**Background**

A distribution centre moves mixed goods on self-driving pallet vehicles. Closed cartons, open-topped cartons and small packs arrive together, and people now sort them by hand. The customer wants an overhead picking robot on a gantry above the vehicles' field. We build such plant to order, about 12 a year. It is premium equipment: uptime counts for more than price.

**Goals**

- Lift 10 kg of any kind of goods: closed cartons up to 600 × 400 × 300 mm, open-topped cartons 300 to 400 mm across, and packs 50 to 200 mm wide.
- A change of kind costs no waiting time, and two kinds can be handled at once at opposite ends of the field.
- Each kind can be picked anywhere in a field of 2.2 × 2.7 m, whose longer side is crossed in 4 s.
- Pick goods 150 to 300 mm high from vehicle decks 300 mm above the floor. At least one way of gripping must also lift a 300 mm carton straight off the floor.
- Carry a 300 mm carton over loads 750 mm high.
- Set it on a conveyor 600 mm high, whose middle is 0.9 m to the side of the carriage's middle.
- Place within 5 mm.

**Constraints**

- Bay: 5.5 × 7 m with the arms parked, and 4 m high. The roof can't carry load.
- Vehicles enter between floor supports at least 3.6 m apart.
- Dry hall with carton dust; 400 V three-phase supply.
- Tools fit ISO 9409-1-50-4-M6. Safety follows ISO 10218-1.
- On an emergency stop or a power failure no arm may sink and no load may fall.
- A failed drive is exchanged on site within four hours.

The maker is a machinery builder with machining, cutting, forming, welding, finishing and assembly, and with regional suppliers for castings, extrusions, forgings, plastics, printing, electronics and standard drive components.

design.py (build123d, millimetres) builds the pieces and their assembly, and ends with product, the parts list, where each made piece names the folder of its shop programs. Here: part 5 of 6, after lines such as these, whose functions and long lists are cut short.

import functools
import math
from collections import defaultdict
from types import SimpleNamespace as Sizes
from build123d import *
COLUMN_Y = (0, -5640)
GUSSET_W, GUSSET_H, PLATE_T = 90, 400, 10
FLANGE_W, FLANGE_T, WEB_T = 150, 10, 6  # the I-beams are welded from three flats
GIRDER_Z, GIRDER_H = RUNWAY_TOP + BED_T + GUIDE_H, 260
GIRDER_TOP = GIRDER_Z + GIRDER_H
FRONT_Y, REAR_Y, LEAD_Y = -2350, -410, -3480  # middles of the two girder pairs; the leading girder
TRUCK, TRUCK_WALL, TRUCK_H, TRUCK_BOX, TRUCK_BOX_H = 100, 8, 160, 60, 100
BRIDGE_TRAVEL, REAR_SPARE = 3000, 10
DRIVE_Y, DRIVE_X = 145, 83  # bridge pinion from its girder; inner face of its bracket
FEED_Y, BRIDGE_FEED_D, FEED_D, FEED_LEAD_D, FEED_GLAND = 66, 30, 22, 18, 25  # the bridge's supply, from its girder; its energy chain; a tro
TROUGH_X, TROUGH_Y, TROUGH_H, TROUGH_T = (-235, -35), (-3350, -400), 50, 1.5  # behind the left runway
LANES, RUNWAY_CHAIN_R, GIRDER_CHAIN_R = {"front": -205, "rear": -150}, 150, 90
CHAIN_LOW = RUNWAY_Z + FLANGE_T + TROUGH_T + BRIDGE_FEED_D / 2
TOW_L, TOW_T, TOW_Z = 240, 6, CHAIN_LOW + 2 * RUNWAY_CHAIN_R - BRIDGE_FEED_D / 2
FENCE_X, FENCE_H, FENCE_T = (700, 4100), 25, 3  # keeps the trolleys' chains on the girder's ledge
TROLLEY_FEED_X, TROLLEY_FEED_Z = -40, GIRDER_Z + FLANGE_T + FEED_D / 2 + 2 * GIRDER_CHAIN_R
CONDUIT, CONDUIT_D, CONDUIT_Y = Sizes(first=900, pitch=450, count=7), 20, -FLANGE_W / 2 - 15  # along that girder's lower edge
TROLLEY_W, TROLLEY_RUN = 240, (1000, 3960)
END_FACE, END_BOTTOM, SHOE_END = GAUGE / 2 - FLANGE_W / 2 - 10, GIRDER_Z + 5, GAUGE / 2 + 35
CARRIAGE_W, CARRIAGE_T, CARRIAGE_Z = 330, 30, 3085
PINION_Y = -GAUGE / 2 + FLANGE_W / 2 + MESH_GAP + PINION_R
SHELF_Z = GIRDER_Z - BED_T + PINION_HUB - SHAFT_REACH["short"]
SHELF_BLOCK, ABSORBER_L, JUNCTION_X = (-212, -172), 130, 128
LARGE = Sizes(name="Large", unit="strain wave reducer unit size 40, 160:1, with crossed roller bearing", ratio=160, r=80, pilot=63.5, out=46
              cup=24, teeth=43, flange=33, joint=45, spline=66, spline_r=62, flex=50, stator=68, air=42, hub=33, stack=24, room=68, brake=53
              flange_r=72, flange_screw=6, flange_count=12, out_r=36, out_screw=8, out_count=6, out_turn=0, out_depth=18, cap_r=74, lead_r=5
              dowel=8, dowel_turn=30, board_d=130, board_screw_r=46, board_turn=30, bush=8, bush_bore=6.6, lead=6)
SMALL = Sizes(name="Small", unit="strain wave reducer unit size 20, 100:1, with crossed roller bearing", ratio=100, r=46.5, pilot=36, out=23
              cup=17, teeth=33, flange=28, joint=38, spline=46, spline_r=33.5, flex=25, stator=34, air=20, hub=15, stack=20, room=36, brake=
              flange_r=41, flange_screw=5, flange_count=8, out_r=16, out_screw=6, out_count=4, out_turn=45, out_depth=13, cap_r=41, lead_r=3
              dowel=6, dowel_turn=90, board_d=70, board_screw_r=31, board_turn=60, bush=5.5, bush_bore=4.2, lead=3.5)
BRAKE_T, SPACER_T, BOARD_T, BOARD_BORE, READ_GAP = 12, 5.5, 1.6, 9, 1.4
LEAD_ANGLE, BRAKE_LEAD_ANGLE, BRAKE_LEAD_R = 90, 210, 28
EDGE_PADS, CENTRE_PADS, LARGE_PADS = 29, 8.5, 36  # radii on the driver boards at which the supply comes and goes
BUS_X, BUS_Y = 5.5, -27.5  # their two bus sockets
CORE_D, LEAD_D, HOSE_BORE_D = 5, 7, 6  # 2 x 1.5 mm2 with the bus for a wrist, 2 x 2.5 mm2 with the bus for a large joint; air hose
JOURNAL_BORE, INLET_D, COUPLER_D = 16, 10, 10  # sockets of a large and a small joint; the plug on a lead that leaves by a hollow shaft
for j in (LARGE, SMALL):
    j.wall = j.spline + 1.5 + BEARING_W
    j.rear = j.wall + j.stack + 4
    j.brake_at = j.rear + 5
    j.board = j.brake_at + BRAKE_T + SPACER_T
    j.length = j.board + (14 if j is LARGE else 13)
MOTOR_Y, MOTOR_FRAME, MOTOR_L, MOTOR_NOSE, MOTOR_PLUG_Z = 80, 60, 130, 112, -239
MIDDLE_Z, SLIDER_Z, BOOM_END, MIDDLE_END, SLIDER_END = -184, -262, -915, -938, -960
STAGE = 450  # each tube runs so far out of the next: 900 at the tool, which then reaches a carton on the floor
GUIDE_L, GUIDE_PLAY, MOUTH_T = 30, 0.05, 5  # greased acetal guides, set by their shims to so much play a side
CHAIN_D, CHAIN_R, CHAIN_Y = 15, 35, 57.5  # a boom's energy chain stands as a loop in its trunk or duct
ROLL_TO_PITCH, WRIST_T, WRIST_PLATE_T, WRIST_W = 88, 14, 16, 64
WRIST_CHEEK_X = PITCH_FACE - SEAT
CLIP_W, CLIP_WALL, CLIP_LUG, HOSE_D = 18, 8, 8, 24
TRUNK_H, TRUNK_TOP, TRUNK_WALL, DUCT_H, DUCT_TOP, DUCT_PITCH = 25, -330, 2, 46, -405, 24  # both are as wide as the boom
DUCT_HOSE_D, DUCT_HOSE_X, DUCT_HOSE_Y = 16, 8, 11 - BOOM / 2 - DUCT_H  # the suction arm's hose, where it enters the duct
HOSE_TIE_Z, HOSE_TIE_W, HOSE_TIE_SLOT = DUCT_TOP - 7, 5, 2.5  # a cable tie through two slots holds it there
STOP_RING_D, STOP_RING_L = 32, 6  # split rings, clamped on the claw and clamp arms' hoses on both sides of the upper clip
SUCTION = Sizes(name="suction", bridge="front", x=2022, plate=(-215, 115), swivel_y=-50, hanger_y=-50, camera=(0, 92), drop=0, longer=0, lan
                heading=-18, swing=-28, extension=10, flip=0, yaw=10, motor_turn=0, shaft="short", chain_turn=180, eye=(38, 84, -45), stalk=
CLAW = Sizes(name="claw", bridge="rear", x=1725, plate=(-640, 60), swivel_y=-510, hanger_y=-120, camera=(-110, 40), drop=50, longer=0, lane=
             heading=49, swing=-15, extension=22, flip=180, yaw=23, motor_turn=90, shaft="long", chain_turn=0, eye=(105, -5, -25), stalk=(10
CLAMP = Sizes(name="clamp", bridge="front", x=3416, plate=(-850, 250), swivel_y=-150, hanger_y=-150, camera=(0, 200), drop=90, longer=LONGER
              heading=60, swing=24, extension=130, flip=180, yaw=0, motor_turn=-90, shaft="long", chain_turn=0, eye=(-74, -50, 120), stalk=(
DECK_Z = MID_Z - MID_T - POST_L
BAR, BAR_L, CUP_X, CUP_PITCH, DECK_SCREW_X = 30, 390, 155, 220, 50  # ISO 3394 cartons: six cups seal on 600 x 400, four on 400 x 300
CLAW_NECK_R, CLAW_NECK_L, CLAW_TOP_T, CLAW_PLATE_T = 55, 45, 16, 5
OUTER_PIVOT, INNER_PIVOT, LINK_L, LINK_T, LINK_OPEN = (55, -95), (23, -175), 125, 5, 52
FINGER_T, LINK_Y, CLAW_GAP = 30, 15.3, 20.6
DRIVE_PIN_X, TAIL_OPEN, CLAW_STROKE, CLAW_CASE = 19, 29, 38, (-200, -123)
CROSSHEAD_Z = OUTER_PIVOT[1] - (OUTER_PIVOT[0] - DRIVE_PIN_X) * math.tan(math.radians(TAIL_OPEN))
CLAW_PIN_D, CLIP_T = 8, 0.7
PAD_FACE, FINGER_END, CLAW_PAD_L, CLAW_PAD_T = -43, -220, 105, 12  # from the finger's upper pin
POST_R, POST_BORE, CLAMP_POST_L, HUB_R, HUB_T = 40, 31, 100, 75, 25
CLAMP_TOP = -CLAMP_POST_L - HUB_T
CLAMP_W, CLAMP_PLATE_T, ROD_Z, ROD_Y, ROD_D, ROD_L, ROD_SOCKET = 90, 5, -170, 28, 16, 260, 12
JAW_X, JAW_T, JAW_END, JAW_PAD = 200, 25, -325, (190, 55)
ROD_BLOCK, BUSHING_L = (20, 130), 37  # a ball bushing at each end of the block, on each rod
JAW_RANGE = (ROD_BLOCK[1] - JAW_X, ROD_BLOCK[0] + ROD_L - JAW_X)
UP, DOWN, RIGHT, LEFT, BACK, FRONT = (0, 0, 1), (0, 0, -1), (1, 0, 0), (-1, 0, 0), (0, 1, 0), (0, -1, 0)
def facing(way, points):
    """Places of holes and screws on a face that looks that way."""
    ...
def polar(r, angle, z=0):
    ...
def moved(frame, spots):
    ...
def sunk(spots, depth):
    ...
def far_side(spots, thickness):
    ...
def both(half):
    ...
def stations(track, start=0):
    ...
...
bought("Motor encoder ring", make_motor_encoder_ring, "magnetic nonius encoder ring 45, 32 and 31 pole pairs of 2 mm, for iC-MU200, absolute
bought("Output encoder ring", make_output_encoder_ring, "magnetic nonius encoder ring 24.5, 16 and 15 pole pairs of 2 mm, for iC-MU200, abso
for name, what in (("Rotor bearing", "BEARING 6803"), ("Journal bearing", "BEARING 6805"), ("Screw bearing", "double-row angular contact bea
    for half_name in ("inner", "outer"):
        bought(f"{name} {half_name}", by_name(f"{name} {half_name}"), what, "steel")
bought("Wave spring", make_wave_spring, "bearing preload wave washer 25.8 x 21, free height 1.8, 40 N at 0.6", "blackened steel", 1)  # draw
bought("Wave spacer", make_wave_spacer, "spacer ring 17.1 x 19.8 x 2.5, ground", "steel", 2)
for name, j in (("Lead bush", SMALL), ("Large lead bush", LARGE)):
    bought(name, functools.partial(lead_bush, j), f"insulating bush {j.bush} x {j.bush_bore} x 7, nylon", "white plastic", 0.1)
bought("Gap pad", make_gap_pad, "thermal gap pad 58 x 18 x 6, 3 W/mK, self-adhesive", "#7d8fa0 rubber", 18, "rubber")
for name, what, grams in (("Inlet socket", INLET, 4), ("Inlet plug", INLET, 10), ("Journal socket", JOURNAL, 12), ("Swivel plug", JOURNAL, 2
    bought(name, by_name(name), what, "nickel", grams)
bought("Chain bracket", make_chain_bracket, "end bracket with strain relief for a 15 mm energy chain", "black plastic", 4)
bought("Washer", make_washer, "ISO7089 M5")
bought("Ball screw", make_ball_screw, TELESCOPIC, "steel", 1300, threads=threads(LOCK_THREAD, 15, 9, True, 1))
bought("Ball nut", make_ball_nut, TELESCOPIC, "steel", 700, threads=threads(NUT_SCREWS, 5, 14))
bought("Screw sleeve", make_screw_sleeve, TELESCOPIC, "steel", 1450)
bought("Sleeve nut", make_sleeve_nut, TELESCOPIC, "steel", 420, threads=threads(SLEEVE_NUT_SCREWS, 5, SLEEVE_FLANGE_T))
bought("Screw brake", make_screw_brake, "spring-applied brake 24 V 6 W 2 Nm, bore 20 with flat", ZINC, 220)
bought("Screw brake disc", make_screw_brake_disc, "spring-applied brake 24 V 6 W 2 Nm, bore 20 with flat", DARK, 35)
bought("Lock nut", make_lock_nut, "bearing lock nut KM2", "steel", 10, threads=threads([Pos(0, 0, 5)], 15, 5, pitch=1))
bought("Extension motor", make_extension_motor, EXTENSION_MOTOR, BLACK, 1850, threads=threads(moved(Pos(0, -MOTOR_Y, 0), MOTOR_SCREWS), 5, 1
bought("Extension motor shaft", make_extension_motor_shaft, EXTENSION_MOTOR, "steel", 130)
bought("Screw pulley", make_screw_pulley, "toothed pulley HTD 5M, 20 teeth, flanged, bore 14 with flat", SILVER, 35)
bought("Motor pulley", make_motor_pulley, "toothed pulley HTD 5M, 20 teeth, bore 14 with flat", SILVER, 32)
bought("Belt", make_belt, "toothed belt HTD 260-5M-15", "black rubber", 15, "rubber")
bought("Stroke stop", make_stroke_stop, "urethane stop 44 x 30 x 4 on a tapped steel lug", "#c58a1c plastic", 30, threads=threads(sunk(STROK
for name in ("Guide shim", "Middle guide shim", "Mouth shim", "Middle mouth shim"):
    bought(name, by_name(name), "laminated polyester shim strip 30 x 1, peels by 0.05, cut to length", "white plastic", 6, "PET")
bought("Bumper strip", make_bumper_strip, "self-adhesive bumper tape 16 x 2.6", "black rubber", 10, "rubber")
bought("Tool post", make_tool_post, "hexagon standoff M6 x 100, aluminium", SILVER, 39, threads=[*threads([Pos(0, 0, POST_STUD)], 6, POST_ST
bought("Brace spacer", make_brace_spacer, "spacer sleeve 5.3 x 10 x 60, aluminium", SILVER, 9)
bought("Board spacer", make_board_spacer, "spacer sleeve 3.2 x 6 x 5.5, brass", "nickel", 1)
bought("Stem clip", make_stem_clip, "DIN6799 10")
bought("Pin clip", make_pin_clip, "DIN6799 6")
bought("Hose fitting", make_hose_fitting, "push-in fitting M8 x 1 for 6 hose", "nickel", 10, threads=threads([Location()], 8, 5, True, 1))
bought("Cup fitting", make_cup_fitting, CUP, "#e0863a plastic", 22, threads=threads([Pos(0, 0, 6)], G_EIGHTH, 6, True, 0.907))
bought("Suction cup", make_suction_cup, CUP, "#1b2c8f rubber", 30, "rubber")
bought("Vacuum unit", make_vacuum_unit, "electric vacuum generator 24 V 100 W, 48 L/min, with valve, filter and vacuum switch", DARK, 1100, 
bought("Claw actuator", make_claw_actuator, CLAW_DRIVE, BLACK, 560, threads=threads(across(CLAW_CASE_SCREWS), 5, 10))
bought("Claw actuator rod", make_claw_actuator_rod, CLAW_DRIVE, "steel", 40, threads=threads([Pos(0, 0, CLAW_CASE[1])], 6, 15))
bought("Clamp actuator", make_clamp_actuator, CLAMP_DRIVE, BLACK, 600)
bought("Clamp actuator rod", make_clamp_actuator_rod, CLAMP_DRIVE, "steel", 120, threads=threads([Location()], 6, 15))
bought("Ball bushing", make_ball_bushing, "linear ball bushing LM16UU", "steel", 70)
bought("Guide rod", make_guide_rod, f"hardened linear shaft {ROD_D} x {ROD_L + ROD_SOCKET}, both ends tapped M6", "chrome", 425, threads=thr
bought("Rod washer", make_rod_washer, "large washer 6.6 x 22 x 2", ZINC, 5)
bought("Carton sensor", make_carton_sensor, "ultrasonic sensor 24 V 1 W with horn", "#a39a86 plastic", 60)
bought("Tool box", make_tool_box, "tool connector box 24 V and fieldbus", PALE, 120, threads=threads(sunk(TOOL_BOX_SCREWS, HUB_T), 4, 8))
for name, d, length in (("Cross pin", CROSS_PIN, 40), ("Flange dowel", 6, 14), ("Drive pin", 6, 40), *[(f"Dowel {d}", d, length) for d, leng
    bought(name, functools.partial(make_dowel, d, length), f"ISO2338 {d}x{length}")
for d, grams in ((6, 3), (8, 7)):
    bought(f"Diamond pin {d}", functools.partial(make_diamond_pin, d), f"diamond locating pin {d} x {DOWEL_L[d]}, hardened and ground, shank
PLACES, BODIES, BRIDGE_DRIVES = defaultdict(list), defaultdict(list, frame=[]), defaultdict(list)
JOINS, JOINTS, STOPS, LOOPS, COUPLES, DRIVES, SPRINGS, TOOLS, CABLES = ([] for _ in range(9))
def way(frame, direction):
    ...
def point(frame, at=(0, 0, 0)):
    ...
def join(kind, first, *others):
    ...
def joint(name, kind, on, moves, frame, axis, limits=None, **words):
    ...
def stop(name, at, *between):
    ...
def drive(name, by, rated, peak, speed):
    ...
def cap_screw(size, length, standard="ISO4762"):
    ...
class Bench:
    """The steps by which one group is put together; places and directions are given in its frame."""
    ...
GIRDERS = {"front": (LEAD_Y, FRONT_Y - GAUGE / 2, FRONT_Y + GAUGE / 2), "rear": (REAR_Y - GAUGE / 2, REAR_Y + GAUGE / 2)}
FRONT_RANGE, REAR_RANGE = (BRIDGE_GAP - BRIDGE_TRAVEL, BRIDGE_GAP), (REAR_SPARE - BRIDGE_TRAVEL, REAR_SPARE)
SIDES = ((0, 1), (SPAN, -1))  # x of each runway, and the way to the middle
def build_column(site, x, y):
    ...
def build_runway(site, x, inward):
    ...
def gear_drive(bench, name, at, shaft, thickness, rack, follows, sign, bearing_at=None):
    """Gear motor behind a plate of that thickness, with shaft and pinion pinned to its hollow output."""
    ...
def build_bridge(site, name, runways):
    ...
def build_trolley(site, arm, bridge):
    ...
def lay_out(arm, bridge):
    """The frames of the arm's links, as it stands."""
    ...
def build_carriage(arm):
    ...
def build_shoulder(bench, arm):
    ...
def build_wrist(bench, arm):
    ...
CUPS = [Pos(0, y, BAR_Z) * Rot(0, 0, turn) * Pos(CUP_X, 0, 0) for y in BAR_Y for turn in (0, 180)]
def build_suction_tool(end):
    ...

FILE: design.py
def build_claw(end):
    neck = end.fit("Claw neck", come=DOWN, travel=10)
    end.screw(6, 16, sunk(TOOL_SCREWS, -TOOL_WALL))
    top = end.fit("Claw top", come=DOWN, travel=10)
    end.screw(5, 20, sunk(CLAW_NECK_SCREWS, 5.5 - CLAW_TOP_T))
    core, rod = end.aside("claw drive"), "claw rod"
    motor = core.step([core.place("Claw actuator"), core.place("Claw actuator rod", body=rod)])
    crosshead = core.fit("Crosshead", come=UP, travel=10, body=rod)
    core.screw(6, 30, [Pos(0, 0, CROSSHEAD_TOP - 6.5)], rod)
    join("press", crosshead, *core.fit_all("Drive pin", [Pos(x, 20, CROSSHEAD_Z) * UPRIGHT for x in both(DRIVE_PIN_X)], BACK, 45, rod))
    end.fit("Claw side", Pos(0, CLAW_GAP + CLAW_PLATE_T, 0) * UPRIGHT, BACK, 10)
    end.screw(5, 12, sunk(CLAW_SIDE_SCREWS, -CLAW_PLATE_T))
    link_turn, pins = Rot(0, 0, LINK_OPEN - 90), []
    reach = polar(LINK_L, LINK_OPEN - 90)
    for side, turn in (("right", Location()), ("left", HALF_TURN)):
        upright, finger, come = turn * UPRIGHT, f"{side} finger", way(turn, FRONT)
        for kind, pivot in (("outer", OUTER_PIVOT), ("inner", INNER_PIVOT)):
            body, at = f"{side} {kind} link", upright * Pos(*pivot, 0) * link_turn
            bush = core.fit("Link bush", at, way(turn, RIGHT), 30, body)
            for z, sign in ((LINK_Y, 1), (-LINK_Y - LINK_T, -1)):
                join("press", bush, core.fit(f"{kind.capitalize()} link", at * Pos(0, 0, z), [sign * v for v in come], 10, body))
            joint(body, "hinge", end.body, body, end.frame * at, UP, (-LINK_OPEN - 5, 0))
            pins.append(upright * Pos(*pivot, 0))
        tip = upright * Pos(OUTER_PIVOT[0] + reach[0], OUTER_PIVOT[1] + reach[1], 0)
        bone = core.fit("Finger", tip, way(turn, RIGHT), 60, finger)
        join("glue", bone, core.fit("Finger pad", tip * Pos(PAD_FACE + CLAW_PAD_T, FINGER_END + CLAW_PAD_L / 2, 0) * Rot(0, -90, 0) * Rot(0, 0, 90), way(turn, LEFT), 10, finger))
        for x, y in FINGER_PINS:
            pin_and_clip(core, "Finger pin", tip * Pos(x, y, 0), finger)
        joint(finger, "hinge", f"{side} outer link", finger, end.frame * tip, UP, (0, LINK_OPEN + 5))
        LOOPS.append({"between": [f"{side} inner link", finger], "at": point(end.frame * tip, (*FINGER_PINS[1], 0)), "axis": way(end.frame, BACK)})
        LOOPS.append({"type": "slot", "between": [f"{side} outer link", rod], "at": point(end.frame * turn, (DRIVE_PIN_X, 0, CROSSHEAD_Z)), "axis": way(end.frame, BACK),
                      "along": way(end.frame * upright, polar(1, TAIL_OPEN))})
    end.take(core, FRONT, 60)
    end.screw(5, 12, sunk(CLAW_CASE_SCREWS, -CLAW_PLATE_T))
    end.fit("Claw side", Pos(0, -CLAW_GAP, 0) * UPRIGHT, FRONT, 10)
    end.screw(5, 12, moved(HALF_TURN, sunk([*CLAW_SIDE_SCREWS, *CLAW_CASE_SCREWS], -CLAW_PLATE_T)))
    for at in pins:
        pin_and_clip(end, "Body pin", at, end.body)
    joint("claw grip", "slide", end.body, rod, end.frame, UP, (0, CLAW_STROKE))
    stop("claw grip", 0, crosshead, motor[0])
    stop("claw grip", CLAW_STROKE, crosshead, top)
    drive("claw grip", motor, 1500, 2000, 30)  # 215 N or more at each pad: three times what a 10 kg carton asks of rubber
    TOOLS.append({"on": neck, "at": point(end.frame, (0, 0, OUTER_PIVOT[1] + reach[1] + FINGER_END + CLAW_PAD_L / 2)), "payload_kg": 10})


def pin_and_clip(bench, name, at, body):
    grip = PIN_GRIP[name]
    pin = bench.fit(name, at * Pos(0, 0, grip / 2), way(at, UP), grip + 5, body)
    join("snap", bench.fit("Pin clip", at * Pos(0, 0, -grip / 2 - 0.15 - CLIP_T), way(at, LEFT), 12, body), pin)


def build_clamp(end):
    post = end.fit("Clamp post", come=DOWN, travel=10)
    end.screw(6, 16, sunk(TOOL_SCREWS, -TOOL_WALL))
    hub, jaw = end.aside("clamp hub"), "clamp jaw"
    hub.fit("Clamp hub")
    hub.fit("Tool box", come=UP, travel=10)
    hub.screw(4, 30, TOOL_BOX_SCREWS)
    end.take(hub, DOWN, 80)
    end.fit("Clamp block", come=DOWN, travel=10)
    end.screw(5, 45, sunk(HUB_SCREWS, CLAMP_TOP - CLAMP_BLOCK_T + 6))
    frame = end.aside("clamp frame")
    guide = frame.fit("Rod block")

    def along(x, y):
        return Pos(x, y, 0) * ALONG_ROD

    for x, way in ((ROD_BLOCK[0], LEFT), (ROD_BLOCK[1] - BUSHING_L, RIGHT)):
        join("glue", guide, *frame.fit_all("Ball bushing", [along(x, y) for y in both(ROD_Y)], way, BUSHING_L + 5))
    motor = frame.step([frame.place("Clamp actuator"), frame.place("Clamp actuator rod", along(JAW_X, 0), jaw)], LEFT, 190)
    frame.screw(4, 16, far_side(JAW_DRIVE_SCREWS, 8))
    frame.fit_all("Guide rod", [along(JAW_X, y) for y in both(ROD_Y)], RIGHT, 200, jaw)
    washers = frame.fit_all("Rod washer", [along(JAW_X - ROD_L - 2, y) for y in both(ROD_Y)], LEFT, 10, jaw)
    frame.screw(6, 12, facing(LEFT, [(JAW_X - ROD_L - 2, y, ROD_Z) for y in both(ROD_Y)]), jaw)
    legs = []
    for turn, body in ((Location(), jaw), (HALF_TURN, end.body)):
        leg, inward = frame.aside(f"{body} leg", turn, body), Pos(JAW_X, 0, JAW_END + JAW_PAD[1] / 2) * Rot(0, -90, 0)
        legs.append(leg.fit("Jaw leg"))
        join("glue", leg.fit("Jaw plate", inward, LEFT, 10), leg.fit("Jaw pad", inward * Pos(0, 0, JAW_PLATE_T), LEFT, 10))
        leg.screw(6, 30, sunk(JAW_PAD_SCREWS, 6.5 - JAW_T))
        if body == jaw:
            frame.take(leg, RIGHT, 20)
            for length, spots in ((20, JAW_ROD_SCREWS[::2]), (30, JAW_ROD_SCREWS[1:2])):
                frame.screw(6, length, sunk(spots, 6.5 - JAW_T), jaw)
            frame.fit("Clamp side", Pos(0, CLAMP_W / 2 + CLAMP_PLATE_T, 0) * UPRIGHT, BACK, 10)
        else:
            frame.take(leg, FRONT, 100)
    frame.fit("Clamp side", Pos(0, -CLAMP_W / 2, 0) * UPRIGHT, FRONT, 10)
    frame.screw(6, 16, sunk(across([*ROD_BLOCK_SCREWS, *FIXED_JAW_SCREWS]), -CLAMP_PLATE_T))
    frame.fit("Carton sensor", come=FRONT, travel=10)
    frame.screw(4, 8, sunk(SENSOR_SCREWS, -4))
    end.take(frame, DOWN, 40)
    end.screw(6, 16, sunk(across(CLAMP_BLOCK_SCREWS), -CLAMP_PLATE_T))
    joint("clamp grip", "slide", end.body, jaw, end.frame, RIGHT, JAW_RANGE)
    stop("clamp grip", JAW_RANGE[0], legs[0], guide)
    stop("clamp grip", JAW_RANGE[1], washers[0], "Ball bushing-1")
    drive("clamp grip", motor, 400, 600, 100)
    TOOLS.append({"on": post, "at": point(end.frame, (0, 0, JAW_END + JAW_PAD[1] / 2)), "payload_kg": 10})


def build_arm(site, arm, bridge, build_tool):
    lay_out(arm, bridge)
    build_trolley(site, arm, bridge)
    body = f"{arm.name} trolley"
    bench = build_carriage(arm)
    build_shoulder(bench, arm)
    build_tool(build_wrist(bench, arm))
    shelf = 0 if arm.drop else SHELF_Z - CARRIAGE_Z  # the short carriage has its drive on a shelf, the others under the plate
    if shelf:
        bench.fit("Shelf block", Pos(0, 0, CARRIAGE_T), UP, 20)
        bench.fit("Drive shelf", Pos(0, 0, shelf), UP, 20)
        bench.screw(8, 110, sunk(SHELF_SCREWS, -shelf - PLATE_T))
    arm.drive_at = Pos(0, PINION_Y, shelf) * Rot(0, 0, arm.motor_turn)
    motor = gear_drive(bench, body, arm.drive_at, arm.shaft, PLATE_T if shelf else CARRIAGE_T, bridge.rack, body, -1)
    site.take(bench, DOWN, 200)
    spots = moved(arm.carriage * Pos(0, arm.hanger_y, 0), sunk(HANGER_SCREWS, 10))
    for side, pair in ((-1, spots[:2]), (1, spots[2:])):
        site.step([site.place(cap_screw(8, 35), spot, body) for spot in pair], path=[[0, 0, -50], [300 * side, 0, 0]])
    drive(body, motor, 510, 1500, 1000)


def build():
    site = Bench("site", "frame")
    for x, _ in SIDES:
        for y in COLUMN_Y:
            build_column(site, x, y)
    runways = [build_runway(site, x, inward) for x, inward in SIDES]
    front, rear = (build_bridge(site, name, runways) for name in GIRDERS)
    joint("front bridge", "slide", "frame", "front bridge", Pos(0, FRONT_Y, GIRDER_Z), BACK, FRONT_RANGE)
    joint("rear bridge", "slide", "frame", "rear bridge", Pos(0, REAR_Y, GIRDER_Z), BACK, REAR_RANGE, after={"front bridge": FRONT_RANGE[0] + REAR_SPARE})
    ahead, behind = runways[0].dampers
    between = [site.view(site.frame, "rear bridge").damper(Pos(x, GIRDERS["rear"][0], GIRDER_Z) * TRUCK_BUFFER[0]) for x, _ in SIDES][0]
    stop("front bridge", FRONT_RANGE[0], front.first_truck, ahead)
    stop("front bridge", FRONT_RANGE[1], front.last_truck, between)
    stop("rear bridge", REAR_RANGE[0], between, front.last_truck)
    stop("rear bridge", REAR_RANGE[1], rear.last_truck, behind)
    for arm, bridge, build_tool in ((SUCTION, front, build_suction_tool), (CLAW, rear, build_claw), (CLAMP, front, build_clamp)):
        build_arm(site, arm, bridge, build_tool)
    (left, right), apart = TROLLEY_RUN, CARRIAGE_W + ABSORBER_L
    for arm, bridge, low, high, after in ((SUCTION, front, left, right - apart, {"clamp trolley": right - CLAMP.x}), (CLAW, rear, left, right, None),
                                          (CLAMP, front, left + apart, right, {"suction trolley": left - SUCTION.x})):
        name = f"{arm.name} trolley"
        joint(name, "slide", f"{arm.bridge} bridge", name, Pos(arm.x, bridge.y, GIRDER_TOP), RIGHT, (low - arm.x, high - arm.x), **({"after": after} if after else {}))
        stop(name, low - arm.x, *((arm.end_plate, bridge.buffers[0]) if low == left else (CLAMP.absorber, SUCTION.plate_copy)))
        stop(name, high - arm.x, *((arm.end_plate, bridge.buffers[1]) if high == right else (SUCTION.plate_copy, CLAMP.absorber)))
    return site.steps


def tree(body="frame"):
    """The joints, from the frame outward."""
    return [step for one in JOINTS if one["on"] == body for step in (one, *tree(one["moves"]))]

def copies(name):
    shape = shape_of(MAKERS[name])
    return [place * shape for place in PLACES[name]]


@functools.cache
def shape_of(maker):
    return maker()


# ------------------------------------------------------------------ cables
def cable(d, *stretches, finish="black rubber"):
    """stretches: (body, frame, points); a point's fourth item is the way in which the cable runs there."""
    marks = [(body, Vector(point(frame, p[:3])), Vector(way(frame, p[3])) if p[3:] else None) for body, frame, points in stretches for p in points]
    chords = [(b[1] - a[1]).normalized() for a, b in zip(marks, marks[1:])]
    ways = [given or (before + after) for (_, _, given), before, after in zip(marks, [chords[0], *chords], [*chords, chords[-1]])]
    CABLES.append({"d": d, "finish": finish, "through": [[body, xyz(at), xyz(along.normalized())] for (body, at, _), along in zip(marks, ways)]})


def joint_leads(j, body, frame):
    """Inside a joint, all soldered or plugged to its board on the bench: the winding's three phases, the brake's pair, and the socket's supply and bus cores."""
    cable(j.lead, (body, frame, [polar(j.lead_r, LEAD_ANGLE, z) for z in (-j.wall - 1 - j.stack, -j.board)]), finish="orange plastic")
    cable(2, (body, frame, [polar(BRAKE_LEAD_R, BRAKE_LEAD_ANGLE, z) for z in (-j.brake_at - BRAKE_T, -j.board)]), finish="red plastic")
    top, over, plugged = -j.board - BOARD_T, -j.board - 7.5, -j.board - 5.5
    start = (0, 0, -j.length + 2) if j is LARGE else (j.room, 0, -j.board - 6)
    for side, finish in ((-1, "red plastic"), (1, "black plastic")):
        way_on = [(14, 3.6 * side, over + 1.5), (LARGE_PADS, 3.6 * side, top)] if j is LARGE else [(EDGE_PADS, 3 * side, top)]
        cable(2.6 if j is LARGE else 2, (body, frame, [(start[0], 2 * side, start[2]), *way_on]), finish=finish)
    cable(2, (body, frame, [start, (BUS_X if j is LARGE else EDGE_PADS - 5, BUS_Y / 2, over), (BUS_X, BUS_Y, plugged)]), finish="#5b3a9a plastic")
    if j is SMALL:
        cable(2, (body, frame, [(2, 0, plugged), (-BUS_X / 2, BUS_Y / 2, over), (-BUS_X, BUS_Y, plugged)]), finish="#5b3a9a plastic")


def into(body, inlet, size):
    """The last stretch of a cable, into the angled plug on that socket."""
    return body, inlet, [(x, 0, (size.neck + size.length) / 2, LEFT) for x in (size.body + 3, size.body)]


def backward(body, frame, points):
    return body, frame, [(*p[:3], *[[-v for v in along] for along in p[3:]]) for p in points[::-1]]


def coupling(d, body, frame, start, end, finish="nickel"):
    """A hose's end fitting, stop ring or tie, or a keyed plug and socket in a lead, drawn as a sleeve on it"""
    cable(d, (body, frame, [start, end]), finish=finish)


def leaving(box, name):
    """The start of a cable at that gland of a junction box."""
    at, along, _ = PORTS[name]
    return [(*point(box, Vector(at) + Vector(along) * k), way(box, along)) for k in (0, GLAND_L + 2)]


def entering(box, name):
    return [(*at, [-v for v in along]) for *at, along in leaving(box, name)[::-1]]


def earth_lead(body, frame, start, lug):
    cable(4, (body, frame, [*start, (*point(lug, (LUG_L, 0, 3)), way(lug, LEFT))]), finish="#8fb62a plastic")


THROUGH_OUT = [(2, 0, -SMALL.board - 1, UP), (0, 0, -SMALL.board + 20, UP), (0, 0, 0, UP)]  # a joint's own lead, from its board out of its hollow shaft


def gantry_cables():
    """Each feed rolls in an energy chain: a bridge's in the trough behind the left runway, a trolley's behind the fence on its rack girder.
    The cores and their chain are drawn as one cable"""
    site, box_x, box_z = Location(), TRUCK / 2 + BRIDGE_BOX_AT.position.X, GIRDER_Z + GIRDER_H / 2
    low, high, floor = CHAIN_LOW, CHAIN_LOW + 2 * RUNWAY_CHAIN_R, GIRDER_Z + FLANGE_T + FEED_D / 2
    earth_lead("frame", Pos(0, COLUMN_Y[1], 0), [(SUPPLY_EARTH_X, SUPPLY_Y, SUPPLY_TOP + z, UP) for z in (0, 30)], COLUMN_EARTH_AT)
    boxes = {name: Pos(TRUCK / 2, ys[-2], GIRDER_Z) * BRIDGE_BOX_AT for name, ys in GIRDERS.items()}
    for (name, ys), gland, ledge, travel in zip(GIRDERS.items(), SUPPLY_FEEDS, (-55, -21), (FRONT_RANGE, REAR_RANGE)):
        body, y, front, box, x = f"{name} bridge", ys[-2], COLUMN_Y[1] + SUPPLY_Y, boxes[name], LANES[name]
        earth_lead(body, site, leaving(box, "earth"), box * EARTH_AT)
        bend = y + TOW_L + travel[1] / 2
        cable(BRIDGE_FEED_D, ("frame", site, [(gland, front, SUPPLY_TOP, UP), (gland, front, 2650, UP), (ledge - 110, front, 2930), (ledge - 80, front + 120, low + 10), (ledge, front + 380, low, BACK),
                                              (ledge, TROUGH_Y[0] - 450, low, BACK), (x, TROUGH_Y[0], low, BACK)]),
              (body, site, [(x, bend, low, BACK), (x, bend + RUNWAY_CHAIN_R, (low + high) / 2, UP), (x, bend, high, FRONT), (x, y + TOW_L - 70, high, FRONT),
                            (x + 90, y + FEED_Y, high + 20, (1, 0, 0.4)), (0, y + FEED_Y, box_z, RIGHT), (120, y + FEED_Y, box_z, RIGHT), *entering(box, "back")]))
        left, right = BRIDGE_DRIVES[name]
        near, far = leaving(box, "top"), leaving(box, "feed")
        if name == "front":
            loop = [(520, LEAD_Y - 200, 3560), (420, LEAD_Y - 300, 3470), (400, LEAD_Y - 300, 3280), (460, LEAD_Y - 290, 3150), (590, LEAD_Y - 245, 3090)]
            over = [*near, (box_x - 20, y + 140, box_z + 90, UP), (box_x - 20, y + 20, GIRDER_TOP + 50, FRONT)]
            cable(12, (body, site, [*over, (560, LEAD_Y, GIRDER_TOP + 70), *loop]), (body, left, [(150, -90, -90), (130, -55, -57)] if left.y_axis.direction.Y > 0 else [(150, 90, -90), (130, 55, -57)]))
            cable(36, (body, site, loop))  # the guard hose on that lead
            conduit = [(x, LEAD_Y + CONDUIT_Y, GIRDER_Z + FLANGE_T / 2, RIGHT) for x in (CONDUIT.first - 100, stations(CONDUIT)[-1] + 100)]
            cable(12, (body, site, [*far, (box_x + 15, y + 140, box_z + 90, UP), (box_x + 20, y + 20, GIRDER_TOP + 50, FRONT), (680, LEAD_Y, GIRDER_TOP + 40, FRONT),
                                    (700, LEAD_Y - 110, box_z + 20, DOWN), *conduit, (3800, LEAD_Y - 45, GIRDER_Z - 50), (3870, LEAD_Y - 30, GIRDER_Z - 90), (3907, LEAD_Y - DRIVE_Y + 55, GIRDER_Z - 90, FRONT)]))
            cable(CONDUIT_D, (body, site, conduit))
        else:
            cable(12, (body, site, [*near, (box_x - 70, y + DRIVE_Y, box_z + 10, LEFT)]), (body, left, [(100, 0, -112, UP)]))
            cable(12, (body, site, [*far, (box_x + 95, y + 130, box_z - 50), (box_x + 260, y + 63, floor - 5, RIGHT), (FENCE_X[1], y + 63, floor - 5, RIGHT), (4240, y + 120, box_z - 70)]),
                  (body, right, [(100, 0, -112, UP)]))
    for arm, gland, farthest in ((SUCTION, "hose", TROLLEY_RUN[1] - CARRIAGE_W - ABSORBER_L), (CLAW, "front", TROLLEY_RUN[1]), (CLAMP, "front", TROLLEY_RUN[1])):
        y, top, bend = arm.girder + arm.lane, TROLLEY_FEED_Z, (arm.x + farthest) / 2 + 50
        through = [(TROLLEY_FEED_X, along - END_FACE, top - CARRIAGE_Z, BACK) for along in (0, 35)]
        down = [(60, -250, 345), (140, -220, 220), (JUNCTION_X, -350, 74, FRONT), *entering(junction_at(arm), "back")] if arm is CLAW else [
            (50, -260, 350), (JUNCTION_X, arm.swivel_y - 40, 260), *entering(junction_at(arm), "feed")]
        cable(FEED_LEAD_D, (f"{arm.bridge} bridge", site, [*leaving(boxes[arm.bridge], gland), (box_x + (110 if arm is SUCTION else 300), y, floor, RIGHT)]),
              (f"{arm.name} trolley", site, [(bend, y, floor, RIGHT), (bend + GIRDER_CHAIN_R, y, (floor + top) / 2, UP), (bend, y, top, LEFT), (arm.x + 40, y, top, LEFT)]),
              (f"{arm.name} trolley", arm.carriage, [*through, *down]))


def chain_run(arm):
    """From the bracket under the outer boom's mouth, over the loop, to the bracket under the collar.
    The loop travels with the middle tube, half as far as the collar, so the run keeps its length over the whole stroke."""
    side, mouth, collar = Rot(0, 0, arm.chain_turn), BOOM_END - arm.longer, SLIDER_END - arm.longer
    bend = mouth + STAGE + 10
    return [(f"{arm.name} boom", arm.boom * side, [(-CHAIN_R, CHAIN_Y, z, UP) for z in (mouth - MOUTH_T - BRACKET_T, mouth + 5)]),
            (f"{arm.name} middle", arm.middle * side, [(-CHAIN_R, CHAIN_Y, bend, UP), (0, CHAIN_Y, bend + CHAIN_R, RIGHT), (CHAIN_R, CHAIN_Y, bend, DOWN)]),
            (f"{arm.name} slider", arm.slider * side, [(CHAIN_R, CHAIN_Y, collar + z, DOWN) for z in (COLLAR_Z[1], COLLAR_Z[0] - BRACKET_T)])]


def arm_cables(arm, upper, branch, lower, to_chain, to_eye, hanging):
    """upper: the hose's service loop, from the carriage to the boom, where the extension motor's lead leaves it (branch); lower: on down the boom; hanging: the tool's hose, from the collar's eye.
    The leads of wrist and tool leave the first hose (to_chain), cross the stroke in the chain, and part at the collar (to_eye)."""
    trolley, yoke, boom, slider, fork, hand = (f"{arm.name} {part}" for part in ("trolley", "yoke", "boom", "slider", "fork", "hand"))
    y, (camera_x, camera_y), inlets = arm.swivel_y, arm.camera, arm.inlets
    box, collar = junction_at(arm), collar_frame(arm)
    earth_lead(trolley, arm.carriage, leaving(box, "earth"), box * EARTH_AT)
    cable(LEAD_D, (trolley, arm.carriage, [*leaving(box, "top"), (JUNCTION_X - 30, y + 15, 152, LEFT)]), into(trolley, inlets["swivel"], SWIVEL_PLUG))
    cable(4, (trolley, arm.carriage, [*leaving(box, "camera"), (JUNCTION_X - 20, camera_y - 30, 48, BACK), (camera_x + 25, camera_y, 62, LEFT), (camera_x, camera_y, 37, DOWN), (camera_x, camera_y, 0, DOWN)]))
    side, to_motor, to_swing = (-1, "aft", "fore") if arm is CLAW else (1, "fore", "aft")
    lead = leaving(box, "front") if arm is SUCTION else [*leaving(box, to_motor), (215, y - 70 * side, 15, DOWN), (150, PINION_Y - 40 * side, -50)]
    cable(10, (trolley, arm.carriage, lead), (trolley, arm.carriage * arm.drive_at, [(JUNCTION_X, 53 * side, -57, (0, -side, 0))]))
    # The swing joint's lead has a service loop of its own, which lies behind the yoke
    loop = [(-10, 240, 50), (-110, 320, 20), (-190, 235, 0)] if arm is SUCTION else [(200, 110, 45), (130, 215, 40), (-30, 175, 45), (-125, 110, 15)]
    cable(LEAD_D, (trolley, arm.carriage, [*leaving(box, to_swing), (215, y + 42 * side, 20, DOWN), (130, y + 95, -75 - arm.drop)]),
          (yoke, arm.yoke, [*loop, (-165, 45, 0, FRONT)]),
          (boom, inlets["swing"], [(0, 0, SWING_PLUG.length + z, DOWN) for z in (12, 0)]))
    x = -1 if arm is CLAMP else 1
    cable(8, *upper, (boom, arm.boom, [*branch, *[(reach * x, MOTOR_Y, MOTOR_PLUG_Z, (-x, 0, 0)) for reach in (42, MOTOR_FRAME / 2)]]))
    brake_x, _, brake_z = SCREW_BRAKE_LEAD[0].position
    cable(2, (boom, arm.boom, [(brake_x, reach, brake_z) for reach in (27, MOTOR_Y - MOTOR_FRAME / 2)]), finish="red plastic")
    chain = chain_run(arm)
    way_down = [*upper, *lower, (boom, arm.boom, to_chain), *chain]
    cable(CHAIN_D, *chain, finish="black plastic")  # the chain's links are drawn as one cable
    cable(CORE_D, *way_down, (slider, collar, [(CHAIN_R - 2, CHAIN_Y, -20), (CHAIN_R / 2, CHAIN_Y, -38)]), into(slider, inlets["roll"], INLET_PLUG))
    cable(CORE_D, *way_down, (slider, collar, to_eye), *hanging)
    plate, pitch, to_pitch, to_turn = WRIST_PLATE_Z[0], arm.pitch_frame, into(fork if arm is CLAW else hand, inlets["pitch"], INLET_PLUG), into(hand, inlets["turn"], INLET_PLUG)
    if arm is CLAW:
        run = plate - 14
        cable(CORE_D, (slider, arm.roll, THROUGH_OUT), (fork, arm.fork, [(0, 0, plate + 2, DOWN), (-6, 14, run, (-1, 1, 0)), (-26, 34, run - 4, (-1, 1, 0)), (-46, 32, run - 5)]), to_pitch)
        coupling(COUPLER_D, fork, arm.fork, (-8, 16, run), (-26, 34, run - 4))
        cable(CORE_D, (fork, pitch, THROUGH_OUT), (hand, arm.hand, [(64, 0, 0, RIGHT), (70.5, 0, 8), (82, 4, 19), (100, 15, 22, (1, 0.5, 0)), (127, 28, 22, (1, 0.5, 0)), (152, 38, 16), (168, 26, 4)]), to_turn)
        coupling(COUPLER_D, hand, arm.hand, (100, 15, 22), (127, 28, 22))  # lies on the turn joint's cap, under the lid
    else:
        slot = WRIST_CHEEK_X + WRIST_T - 3
        cable(CORE_D, (slider, arm.roll, THROUGH_OUT), (fork, arm.fork, [(0, 0, plate + 3, DOWN), (14, 0, plate - 11, RIGHT), (slot - 12, 0, plate - 11, RIGHT), (slot, 0, plate - 24, DOWN), (slot, 0, 12, DOWN)]),
              backward(hand, pitch, THROUGH_OUT))
        coupling(COUPLER_D, fork, arm.fork, (slot, 0, plate - 26), (slot, 0, 16))  # lies in the cheek's groove, under its cover
        cable(CORE_D, backward(*to_pitch), (hand, arm.hand, [(-42, 36, -54), (-35, 47, -66), (-43, 35, -77)]), to_turn)


def collar_frame(arm):
    return arm.slider * Pos(0, 0, SLIDER_END - arm.longer) * Rot(0, 0, arm.chain_turn)


def from_eye(arm, length):
    """The start of the tool's hose, and the fitting by which the collar holds it."""
    (x, y, z), slider = arm.eye, f"{arm.name} slider"
    ends = [(x, y, z + EYE_H + 6, DOWN), (x, y, z + EYE_H + 6 - length, DOWN)]
    coupling(HOSE_D + 2, slider, collar_frame(arm), *ends)
    return slider, collar_frame(arm), ends


def suction_cables(arm=SUCTION):
    y, duct, tool = arm.swivel_y, DUCT_HOSE_Y, "suction tool"
    # The service loop stands out in front of the shoulder, and winds round it as the swivel turns
    upper = [("suction trolley", arm.carriage, [*leaving(junction_at(arm), "hose"), (255, y - 50, 55)]), ("suction yoke", arm.yoke, [(320, -115, 105)]),
             ("suction boom", arm.boom, [(375, -185, -145), (290, -145, -260), (115, -85, -280), (30, duct, DUCT_TOP + 65, (-0.7, 0, -1))])]
    branch = [(30, -70, -385), (85, -40, -395), (110, 25, -315)]
    lower = [("suction boom", arm.boom, [(DUCT_HOSE_X, duct, DUCT_TOP, DOWN), (0, duct, BOOM_END - 12, DOWN)])]
    hanging = [from_eye(arm, 45), ("suction slider", arm.slider, [(-92, -140, -1143)]),
               (tool, arm.tool, [(-152, -99, 159), (-98, -86, 47), (-30, -72, -25), (0, -48, DECK_Z + PUMP_H + 4, DOWN)])]
    arm_cables(arm, upper, branch, lower, [(16, -70, BOOM_END - 42, (1, 0.6, 0))], [(CHAIN_R + 1, CHAIN_Y + 12, -16)], hanging)
    cable(DUCT_HOSE_D, *upper, *lower)
    coupling(18, "suction boom", arm.boom, (0, duct - 1, BOOM_END), (0, duct - 1, BOOM_END - 20))
    cable(FEED_D, *hanging)
    cable(HOSE_BORE_D, (tool, arm.tool, [(-18, -48, DECK_Z + 80, LEFT), (-155, -112, -114), (-272, -170, -107), (-357, -213, -77)]))  # a spare hose, plugged
    for k, at in enumerate(CUPS):
        x, y, z = at.position
        side, port = math.copysign(1, x), 16 * y / CUP_PITCH
        cable(HOSE_BORE_D, (tool, arm.tool, [(16 * side, port, DECK_Z + 78, (side, 0, 0)), (48 * side, port, DECK_Z + 78, (side, 0, 0)), (0.55 * x, 0.35 * y, DECK_Z + 84), (0.85 * x, 0.8 * y, DECK_Z + 98)]),
              (f"cup {k + 1}", arm.tool, [(x, y, z + STEM_TOP + 45, DOWN), (x, y, z + STEM_TOP + 6, DOWN)]), finish="#141a33 rubber")


def claw_cables(arm=CLAW):
    y, tool, end = arm.swivel_y, "claw tool", BOOM_END + 15
    # The service loop hangs beside the swivel, and winds round the shoulder as that turns
    upper = [("claw trolley", arm.carriage, [*leaving(junction_at(arm), "hose"), (290, y - 5, 5), (305, y + 55, -110)]), ("claw yoke", arm.yoke, [(285, -85, 25), (225, 45, -25)]),
             ("claw boom", arm.boom, [(180, 90, -85), (120, 20, -225), (110, 5, CLIPS["claw"][2][0] + 65, (-0.15, -0.15, -1))])]
    branch = [(115, 35, -330), (110, 90, -310)]
    lower = [("claw boom", arm.boom, [(*FAR_EYE, z, DOWN) for z in (*CLIPS["claw"][2], end)])]
    hanging = [from_eye(arm, 30), ("claw hand", arm.hand, [(-117, 0, 50), (-98, 8, -75), (-20, 15, -125)]), (tool, arm.tool, [(CLAW_NECK_R, 0, NECK_INLET_Z, LEFT)])]
    arm_cables(arm, upper, branch, lower, [(95, 30, end - 30), (55, 84, end - 32), (-5, 90, end - 42), (-30, 72, end - 54)], [(55, 62, -24), (88, 48, -8), (103, 14, 22)], hanging)
    cable(HOSE_D, *upper, *lower)
    coupling(HOSE_D + 2, "claw boom", arm.boom, (*FAR_EYE, end + 20), (*FAR_EYE, end), "white plastic")
    cable(HOSE_D, *hanging)
    cable(16, ("claw slider", arm.fork, [(52, 10, 185, (1, 0, -0.5)), (100, 20, 150)]),  # the loop stands out in front of the wrist, with slack for half a turn of the roll each way
          (tool, arm.tool, [(-100, -160, 225), (-130, -175, 170), (-125, -125, 80), (-115, -25, -5), (-CLAW_NECK_R, 0, NECK_INLET_Z, RIGHT)]))
    coupling(18, tool, arm.tool, (-CLAW_NECK_R - 22, -3, NECK_INLET_Z + 3), (-CLAW_NECK_R, 0, NECK_INLET_Z))
    cable(3, (tool, arm.tool, [(0, 40, NECK_INLET_Z, BACK), (0, CLAW_NECK_R, NECK_INLET_Z, BACK), (0, 72, -50, DOWN), (0, 45, -200), (0, 22, -255), (0, 2, -230, UP), (0, 0, CLAW_CASE[0], UP)]))

def clamp_cables(arm=CLAMP):
    tool, box_z, end = "clamp tool", -CLAMP_POST_L + 70, BOOM_END - arm.longer
    upper = [("clamp trolley", arm.carriage, [*leaving(junction_at(arm), "back"), (190, 10, 28), (205, 55, -90), (240, 80, -200), (200, 55, -275)]),
             ("clamp yoke", arm.yoke, [(150, -55, -50), (30, -110, -95), (-55, -108, -25), (-110, -90, 30), (-145, -50, -15)]), ("clamp boom", arm.boom, [(-112, -50, -100), (-66, -66, -185)])]
    lower = [("clamp boom", arm.boom, [(*NEAR_EYE, z, DOWN) for z in (*CLIPS["clamp"][2], end)])]
    hanging = [from_eye(arm, 50), ("clamp slider", arm.slider, [(-105, -35, -1085), (-168, 8, -1163)]),
               (tool, arm.tool, [(-92, -168, 258), (-78, -115, 130), (-62, -40, 35), (-60, 0, box_z, DOWN)])]
    to_eye = [(20, 72, -22), (-45, 72, -12), (-80, 15, 0), (-84, -10, 120), (-80, -28, 160)]
    arm_cables(arm, upper, [(-70, 45, MOTOR_PLUG_Z, BACK)], lower, [(-48, -48, end - 22), (-55, 0, end - 18), (-52, 38, end - 32)], to_eye, hanging)
    cable(HOSE_D, *upper, *lower)
    coupling(HOSE_D + 2, "clamp boom", arm.boom, (*NEAR_EYE, end + 18), (*NEAR_EYE, end))
    cable(HOSE_D, *hanging)
    coupling(HOSE_D + 2, tool, arm.tool, (-60, -6, box_z + 30), (-60, 0, box_z))
    cable(5, (tool, arm.tool, [(-74, 0, box_z - 30, LEFT), (-130, 0, box_z - 30), (-170, 0, CLAMP_TOP + 20, DOWN), (-170, 0, ROD_Z + 42, DOWN)]))
    cable(4, (tool, arm.tool, [(-58, -20, box_z - 30, FRONT), (-35, -80, box_z - 45), (0, -85, CLAMP_TOP - 5), (0, -72, ROD_Z + 9, DOWN)]))


def anchor_loops():
    """The gland holds a service loop's upper end, and these its lower end, so that the slack can't creep down the boom."""
    coupling(DUCT_HOSE_D + 2, "suction boom", SUCTION.boom, *[(DUCT_HOSE_X, DUCT_HOSE_Y + 1, HOSE_TIE_Z + z) for z in both(HOSE_TIE_W / 2)], "black plastic")
    for arm, eye in ((CLAW, FAR_EYE), (CLAMP, NEAR_EYE)):
        for side in (-1, 1):
            coupling(STOP_RING_D, f"{arm.name} boom", arm.boom, *[(*eye, CLIPS[arm.name][2][0] + side * (CLIP_W / 2 + z)) for z in (0, STOP_RING_L)], "black plastic")


def run_cables():
    gantry_cables()
    suction_cables()
    claw_cables()
    clamp_cables()
    anchor_loops()


# ------------------------------------------------------------------ show
PICK_CYCLE = [
    (1.6, {"front bridge": -900, "rear bridge": -500, "suction trolley": -450, "claw trolley": 700, "clamp trolley": 250, "clamp grip": 60,  # over the cartons, booms nearly plumb
           "suction swing": 22, "suction pitch": -22, "claw swing": 15, "claw pitch": 15, "clamp swing": -18, "clamp pitch": -18}),
    (1.2, {"suction extension": 400, "claw extension": 390, "clamp extension": 260, "suction turn": 30, "claw turn": -40}),  # down
    (0.9, {"claw grip": 26, "clamp grip": -15, **{f"cup {k + 1}": 8 for k in range(len(CUPS))}}),  # grip
    (1.2, {"suction extension": 0, "claw extension": 0, "clamp extension": -100, "suction swivel": 50, "claw swivel": -50, "clamp swivel": 35,  # lift and turn
           "suction roll": -20, "claw roll": 40, "clamp roll": -20, "clamp turn": 40}),
    (1.6, {"front bridge": 0, "rear bridge": 0, "suction trolley": 0, "claw trolley": 200, "clamp trolley": 0, "suction swivel": 0, "clamp swivel": 0,  # carry back
           **{f"{arm.name} {axis}": 0 for arm in (SUCTION, CLAW, CLAMP) for axis in ("swing", "pitch", "roll")}}),
]


def show():
    targets, steps = {one["joint"]: 0 for one in DRIVES}, []
    for seconds, move in PICK_CYCLE:
        targets = {**targets, **move}
        steps.append({"move": targets, "seconds": seconds})
    return steps


if __name__ == "__main__":
    order = build()
    run_cables()
    assembly = Compound(children=[
        *copies("Column foot"),  # Column foot
        *copies("Column"),  # Column
        *copies("Column cap"),  # Column cap
        *copies("Column gusset"),  # Column gusset
        *copies("Supply column"),  # Supply column
        *copies("Supply box"),  # Supply box
        *copies("Stop button"),  # Stop button
        *copies("Cap screw M5x10"),  # Cap screw M5x10
        *copies("Earth lug"),  # Earth lug
        *copies("Cap screw M5x8"),  # Cap screw M5x8
        *copies("Runway bottom flange"),  # Runway bottom flange
        *copies("Runway web"),  # Runway web
        *copies("Runway top flange"),  # Runway top flange
        *copies("End stop"),  # End stop
        *copies("Chain trough"),  # Chain trough
        *copies("Cap screw M10x25"),  # Cap screw M10x25
        *copies("Runway rail bed"),  # Runway rail bed
        *copies("Runway rack bed"),  # Runway rack bed
        *copies("Guide block"),  # Guide block
        *copies("Runway rail"),  # Runway rail
        *copies("Runway rack"),  # Runway rack
        *copies("Cap screw M6x25"),  # Cap screw M6x25
        *copies("Rack washer"),  # Rack washer
        *copies("Damper"),  # Damper
        *copies("Damper nut"),  # Damper nut
        *copies("Girder flange"),  # Girder flange
        *copies("Lead web"),  # Lead web
        *copies("Truck foot"),  # Truck foot
        *copies("Truck post"),  # Truck post
        *copies("Truck stiffener"),  # Truck stiffener
        *copies("Drive bracket"),  # Drive bracket
        *copies("Face strip"),  # Face strip
        *copies("Button screw M5x8"),  # Button screw M5x8
        *copies("Girder rack flange"),  # Girder rack flange
        *copies("Girder box web"),  # Girder box web
        *copies("Girder rail flange"),  # Girder rail flange
        *copies("Front tow arm"),  # Front tow arm
        *copies("Chain fence"),  # Chain fence
        *copies("Bridge box"),  # Bridge box
        *copies("Cap screw M4x12"),  # Cap screw M4x12
        *copies("Lead tie"),  # Lead tie
        *copies("Girder web"),  # Girder web
        *copies("Girder tie"),  # Girder tie
        *copies("Tie knee"),  # Tie knee
        *copies("Girder rail bed"),  # Girder rail bed
        *copies("Girder rail"),  # Girder rail
        *copies("Girder rack bed"),  # Girder rack bed
        *copies("Girder rack"),  # Girder rack
        *copies("Gear motor"),  # Gear motor
        *copies("Gear motor output"),  # Gear motor output
        *copies("Bridge pinion shaft"),  # Bridge pinion shaft
        *copies("Cross pin"),  # Cross pin
        *copies("Flange bearing"),  # Flange bearing
        *copies("Flange bearing insert"),  # Flange bearing insert
        *copies("Cap screw M8x25"),  # Cap screw M8x25
        *copies("Pinion"),  # Pinion
        *copies("Conduit clip"),  # Conduit clip
        *copies("Buffer"),  # Buffer
        *copies("Cap screw M6x16"),  # Cap screw M6x16
        *copies("Damper post"),  # Damper post
        *copies("Rear tow arm"),  # Rear tow arm
        *copies("Short pinion shaft"),  # Short pinion shaft
        *copies("Trolley beam"),  # Trolley beam
        *copies("Trolley end plate"),  # Trolley end plate
        *copies("Hanger"),  # Hanger
        *copies("Feed gland"),  # Feed gland
        *copies("Large housing"),  # Large housing
        *copies("Rotor bearing inner"),  # Rotor bearing inner
        *copies("Rotor bearing outer"),  # Rotor bearing outer
        *copies("Large stator"),  # Large stator
        *copies("Large rotor shaft"),  # Large rotor shaft
        *copies("Large rotor"),  # Large rotor
        *copies("Wave spacer"),  # Wave spacer
        *copies("Large wave generator"),  # Large wave generator
        *copies("Large end shield"),  # Large end shield
        *copies("Wave spring"),  # Wave spring
        *copies("Large lead bush"),  # Large lead bush
        *copies("Large brake disc"),  # Large brake disc
        *copies("Large brake"),  # Large brake
        *copies("Motor encoder ring"),  # Motor encoder ring
        *copies("Large output ring"),  # Large output ring
        *copies("Large flexspline"),  # Large flexspline
        *copies("Large outer ring"),  # Large outer ring
        *copies("Large circular spline"),  # Large circular spline
        *copies("Large lip seal"),  # Large lip seal
        *copies("Large encoder tube"),  # Large encoder tube
        *copies("Output encoder ring"),  # Output encoder ring
        *copies("Board spacer"),  # Board spacer
        *copies("Gap pad"),  # Gap pad
        *copies("Large driver board"),  # Large driver board
        *copies("Cap screw M3x25"),  # Cap screw M3x25
        *copies("Large cap"),  # Large cap
        *copies("Journal socket"),  # Journal socket
        *copies("Cap screw M4x40"),  # Cap screw M4x40
        *copies("Dowel 8"),  # Dowel 8
        *copies("Suction carriage plate"),  # Suction carriage plate
        *copies("Cap screw M6x45"),  # Cap screw M6x45
        *copies("Swivel plug"),  # Swivel plug
        *copies("Junction box"),  # Junction box
        *copies("Cap screw M4x30"),  # Cap screw M4x30
        *copies("Depth camera"),  # Depth camera
        *copies("Cap screw M4x35"),  # Cap screw M4x35
        *copies("Yoke top"),  # Yoke top
        *copies("Diamond pin 8"),  # Diamond pin 8
        *copies("Cap screw M8x30"),  # Cap screw M8x30
        *copies("Drive cheek"),  # Drive cheek
        *copies("Ball screw"),  # Ball screw
        *copies("Ball nut"),  # Ball nut
        *copies("Screw sleeve"),  # Screw sleeve
        *copies("Sleeve nut"),  # Sleeve nut
        *copies("Sleeve nut carrier"),  # Sleeve nut carrier
        *copies("Cap screw M5x40"),  # Cap screw M5x40
        *copies("Nut carrier"),  # Nut carrier
        *copies("Cap screw M5x20"),  # Cap screw M5x20
        *copies("Sliding boom"),  # Sliding boom
        *copies("Guide shim"),  # Guide shim
        *copies("Guide ring"),  # Guide ring
        *copies("Middle boom"),  # Middle boom
        *copies("Middle guide shim"),  # Middle guide shim
        *copies("Middle guide ring"),  # Middle guide ring
        *copies("Button screw M5x10"),  # Button screw M5x10
        *copies("Belt housing"),  # Belt housing
        *copies("Screw brake disc"),  # Screw brake disc
        *copies("Screw brake"),  # Screw brake
        *copies("Cap screw M3x16"),  # Cap screw M3x16
        *copies("Top stop"),  # Top stop
        *copies("Screw bearing inner"),  # Screw bearing inner
        *copies("Screw bearing outer"),  # Screw bearing outer
        *copies("Lock nut"),  # Lock nut
        *copies("Outer boom"),  # Outer boom
        *copies("Duct clip"),  # Duct clip
        *copies("Hose duct"),  # Hose duct
        *copies("Tapping screw 2.9x16"),  # Tapping screw 2.9x16
        *copies("Stroke stop"),  # Stroke stop
        *copies("Button screw M5x6"),  # Button screw M5x6
        *copies("Mouth shim"),  # Mouth shim
        *copies("Plain mouth bush"),  # Plain mouth bush
        *copies("Mouth bush"),  # Mouth bush
        *copies("Chain bracket"),  # Chain bracket
        *copies("Tapping screw 2.9x13"),  # Tapping screw 2.9x13
        *copies("Button screw M6x12"),  # Button screw M6x12
        *copies("Brake lead grommet"),  # Brake lead grommet
        *copies("Middle mouth shim"),  # Middle mouth shim
        *copies("Plain middle mouth bush"),  # Plain middle mouth bush
        *copies("Middle mouth bush"),  # Middle mouth bush
        *copies("Suction collar"),  # Suction collar
        *copies("Extension motor"),  # Extension motor
        *copies("Extension motor shaft"),  # Extension motor shaft
        *copies("Washer"),  # Washer
        *copies("Cap screw M5x50"),  # Cap screw M5x50
        *copies("Screw pulley"),  # Screw pulley
        *copies("Motor pulley"),  # Motor pulley
        *copies("Belt"),  # Belt
        *copies("Boom ring"),  # Boom ring
        *copies("Suction motor cover"),  # Suction motor cover
        *copies("Suction head cover"),  # Suction head cover
        *copies("Button screw M4x6"),  # Button screw M4x6
        *copies("Cap screw M8x20"),  # Cap screw M8x20
        *copies("Bearing cheek"),  # Bearing cheek
        *copies("Journal bearing inner"),  # Journal bearing inner
        *copies("Journal bearing outer"),  # Journal bearing outer
        *copies("Suction yoke cover"),  # Suction yoke cover
        *copies("Suction shoulder cap"),  # Suction shoulder cap
        *copies("Cap screw M4x20"),  # Cap screw M4x20
        *copies("Swing plug"),  # Swing plug
        *copies("Small housing"),  # Small housing
        *copies("Small stator"),  # Small stator
        *copies("Small rotor shaft"),  # Small rotor shaft
        *copies("Small rotor"),  # Small rotor
        *copies("Small wave generator"),  # Small wave generator
        *copies("Small end shield"),  # Small end shield
        *copies("Lead bush"),  # Lead bush
        *copies("Small brake disc"),  # Small brake disc
        *copies("Small brake"),  # Small brake
        *copies("Small output ring"),  # Small output ring
        *copies("Small flexspline"),  # Small flexspline
        *copies("Small outer ring"),  # Small outer ring
        *copies("Small circular spline"),  # Small circular spline
        *copies("Small lip seal"),  # Small lip seal
        *copies("Small encoder tube"),  # Small encoder tube
        *copies("Driver board"),  # Driver board
        *copies("Mount cap"),  # Mount cap
        *copies("Inlet socket"),  # Inlet socket
        *copies("Dowel 6"),  # Dowel 6
        *copies("Roll cone"),  # Roll cone
        *copies("Inlet plug"),  # Inlet plug
        *copies("Wrist plate"),  # Wrist plate
        *copies("Diamond pin 6"),  # Diamond pin 6
        *copies("Small cap"),  # Small cap
        *copies("Wrist ring"),  # Wrist ring
        *copies("Cap screw M5x35"),  # Cap screw M5x35
        *copies("Guard ring"),  # Guard ring
        *copies("Ball shell back"),  # Ball shell back
        *copies("Ball shell front"),  # Ball shell front
        *copies("Wrist cheek"),  # Wrist cheek
        *copies("Cap screw M6x20"),  # Cap screw M6x20
        *copies("Suction cheek cover"),  # Suction cheek cover
        *copies("Tool flange"),  # Tool flange
        *copies("Flange dowel"),  # Flange dowel
        *copies("Tool plate"),  # Tool plate
        *copies("Tool post"),  # Tool post
        *copies("Mid plate"),  # Mid plate
        *copies("Deck"),  # Deck
        *copies("Vacuum unit"),  # Vacuum unit
        *copies("Cap screw M4x16"),  # Cap screw M4x16
        *copies("Cup bar"),  # Cup bar
        *copies("Brace spacer"),  # Brace spacer
        *copies("Cup brace"),  # Cup brace
        *copies("Cap screw M5x75"),  # Cap screw M5x75
        *copies("Stem block"),  # Stem block
        *copies("Cap screw M5x45"),  # Cap screw M5x45
        *copies("Cup stem"),  # Cup stem
        *copies("Cup fitting"),  # Cup fitting
        *copies("Suction cup"),  # Suction cup
        *copies("Stem spring"),  # Stem spring
        *copies("Stem clip"),  # Stem clip
        *copies("Hose fitting"),  # Hose fitting
        *copies("Shelf block"),  # Shelf block
        *copies("Drive shelf"),  # Drive shelf
        *copies("Cap screw M8x110"),  # Cap screw M8x110
        *copies("Cap screw M8x35"),  # Cap screw M8x35
        *copies("Claw carriage plate"),  # Claw carriage plate
        *copies("Short swivel housing"),  # Short swivel housing
        *copies("Cap screw M6x40"),  # Cap screw M6x40
        *copies("Black sliding boom"),  # Black sliding boom
        *copies("Black middle boom"),  # Black middle boom
        *copies("Black outer boom"),  # Black outer boom
        *copies("Hose standoff"),  # Hose standoff
        *copies("Black cable trunk"),  # Black cable trunk
        *copies("Claw collar"),  # Claw collar
        *copies("Claw motor cover"),  # Claw motor cover
        *copies("Claw head cover"),  # Claw head cover
        *copies("Claw yoke cover"),  # Claw yoke cover
        *copies("Claw shoulder cap"),  # Claw shoulder cap
        *copies("Roll sleeve"),  # Roll sleeve
        *copies("Elbow plate"),  # Elbow plate
        *copies("Elbow ring"),  # Elbow ring
        *copies("Elbow shell back"),  # Elbow shell back
        *copies("Elbow shell front"),  # Elbow shell front
        *copies("Hand shelf"),  # Hand shelf
        *copies("Hand can"),  # Hand can
        *copies("Hand lid"),  # Hand lid
        *copies("Claw neck"),  # Claw neck
        *copies("Claw top"),  # Claw top
        *copies("Claw actuator"),  # Claw actuator
        *copies("Claw actuator rod"),  # Claw actuator rod
        *copies("Crosshead"),  # Crosshead
        *copies("Cap screw M6x30"),  # Cap screw M6x30
        *copies("Drive pin"),  # Drive pin
        *copies("Claw side"),  # Claw side
        *copies("Cap screw M5x12"),  # Cap screw M5x12
        *copies("Link bush"),  # Link bush
        *copies("Outer link"),  # Outer link
        *copies("Inner link"),  # Inner link
        *copies("Finger"),  # Finger
        *copies("Finger pad"),  # Finger pad
        *copies("Finger pin"),  # Finger pin
        *copies("Pin clip"),  # Pin clip
        *copies("Body pin"),  # Body pin
        *copies("Long pinion shaft"),  # Long pinion shaft
        *copies("Cap screw M8x45"),  # Cap screw M8x45
        *copies("Clamp carriage plate"),  # Clamp carriage plate
        *copies("Long swivel housing"),  # Long swivel housing
        *copies("Shock absorber"),  # Shock absorber
        *copies("Long sliding boom"),  # Long sliding boom
        *copies("Long middle boom"),  # Long middle boom
        *copies("Long outer boom"),  # Long outer boom
        *copies("Hose clip"),  # Hose clip
        *copies("Cable trunk"),  # Cable trunk
        *copies("Clamp collar"),  # Clamp collar
        *copies("Clamp motor cover"),  # Clamp motor cover
        *copies("Clamp head cover"),  # Clamp head cover
        *copies("Clamp yoke cover"),  # Clamp yoke cover
        *copies("Clamp shoulder cap"),  # Clamp shoulder cap
        *copies("Can shell back"),  # Can shell back
        *copies("Can shell front"),  # Can shell front
        *copies("Bumper strip"),  # Bumper strip
        *copies("Clamp cheek cover"),  # Clamp cheek cover
        *copies("Clamp post"),  # Clamp post
        *copies("Clamp hub"),  # Clamp hub
        *copies("Tool box"),  # Tool box
        *copies("Clamp block"),  # Clamp block
        *copies("Rod block"),  # Rod block
        *copies("Ball bushing"),  # Ball bushing
        *copies("Clamp actuator"),  # Clamp actuator
        *copies("Clamp actuator rod"),  # Clamp actuator rod
        *copies("Guide rod"),  # Guide rod
        *copies("Rod washer"),  # Rod washer
        *copies("Cap screw M6x12"),  # Cap screw M6x12
        *copies("Jaw leg"),  # Jaw leg
        *copies("Jaw plate"),  # Jaw plate
        *copies("Jaw pad"),  # Jaw pad
        *copies("Clamp side"),  # Clamp side
        *copies("Carton sensor"),  # Carton sensor
        *copies("Cap screw M4x8"),  # Cap screw M4x8
    ])
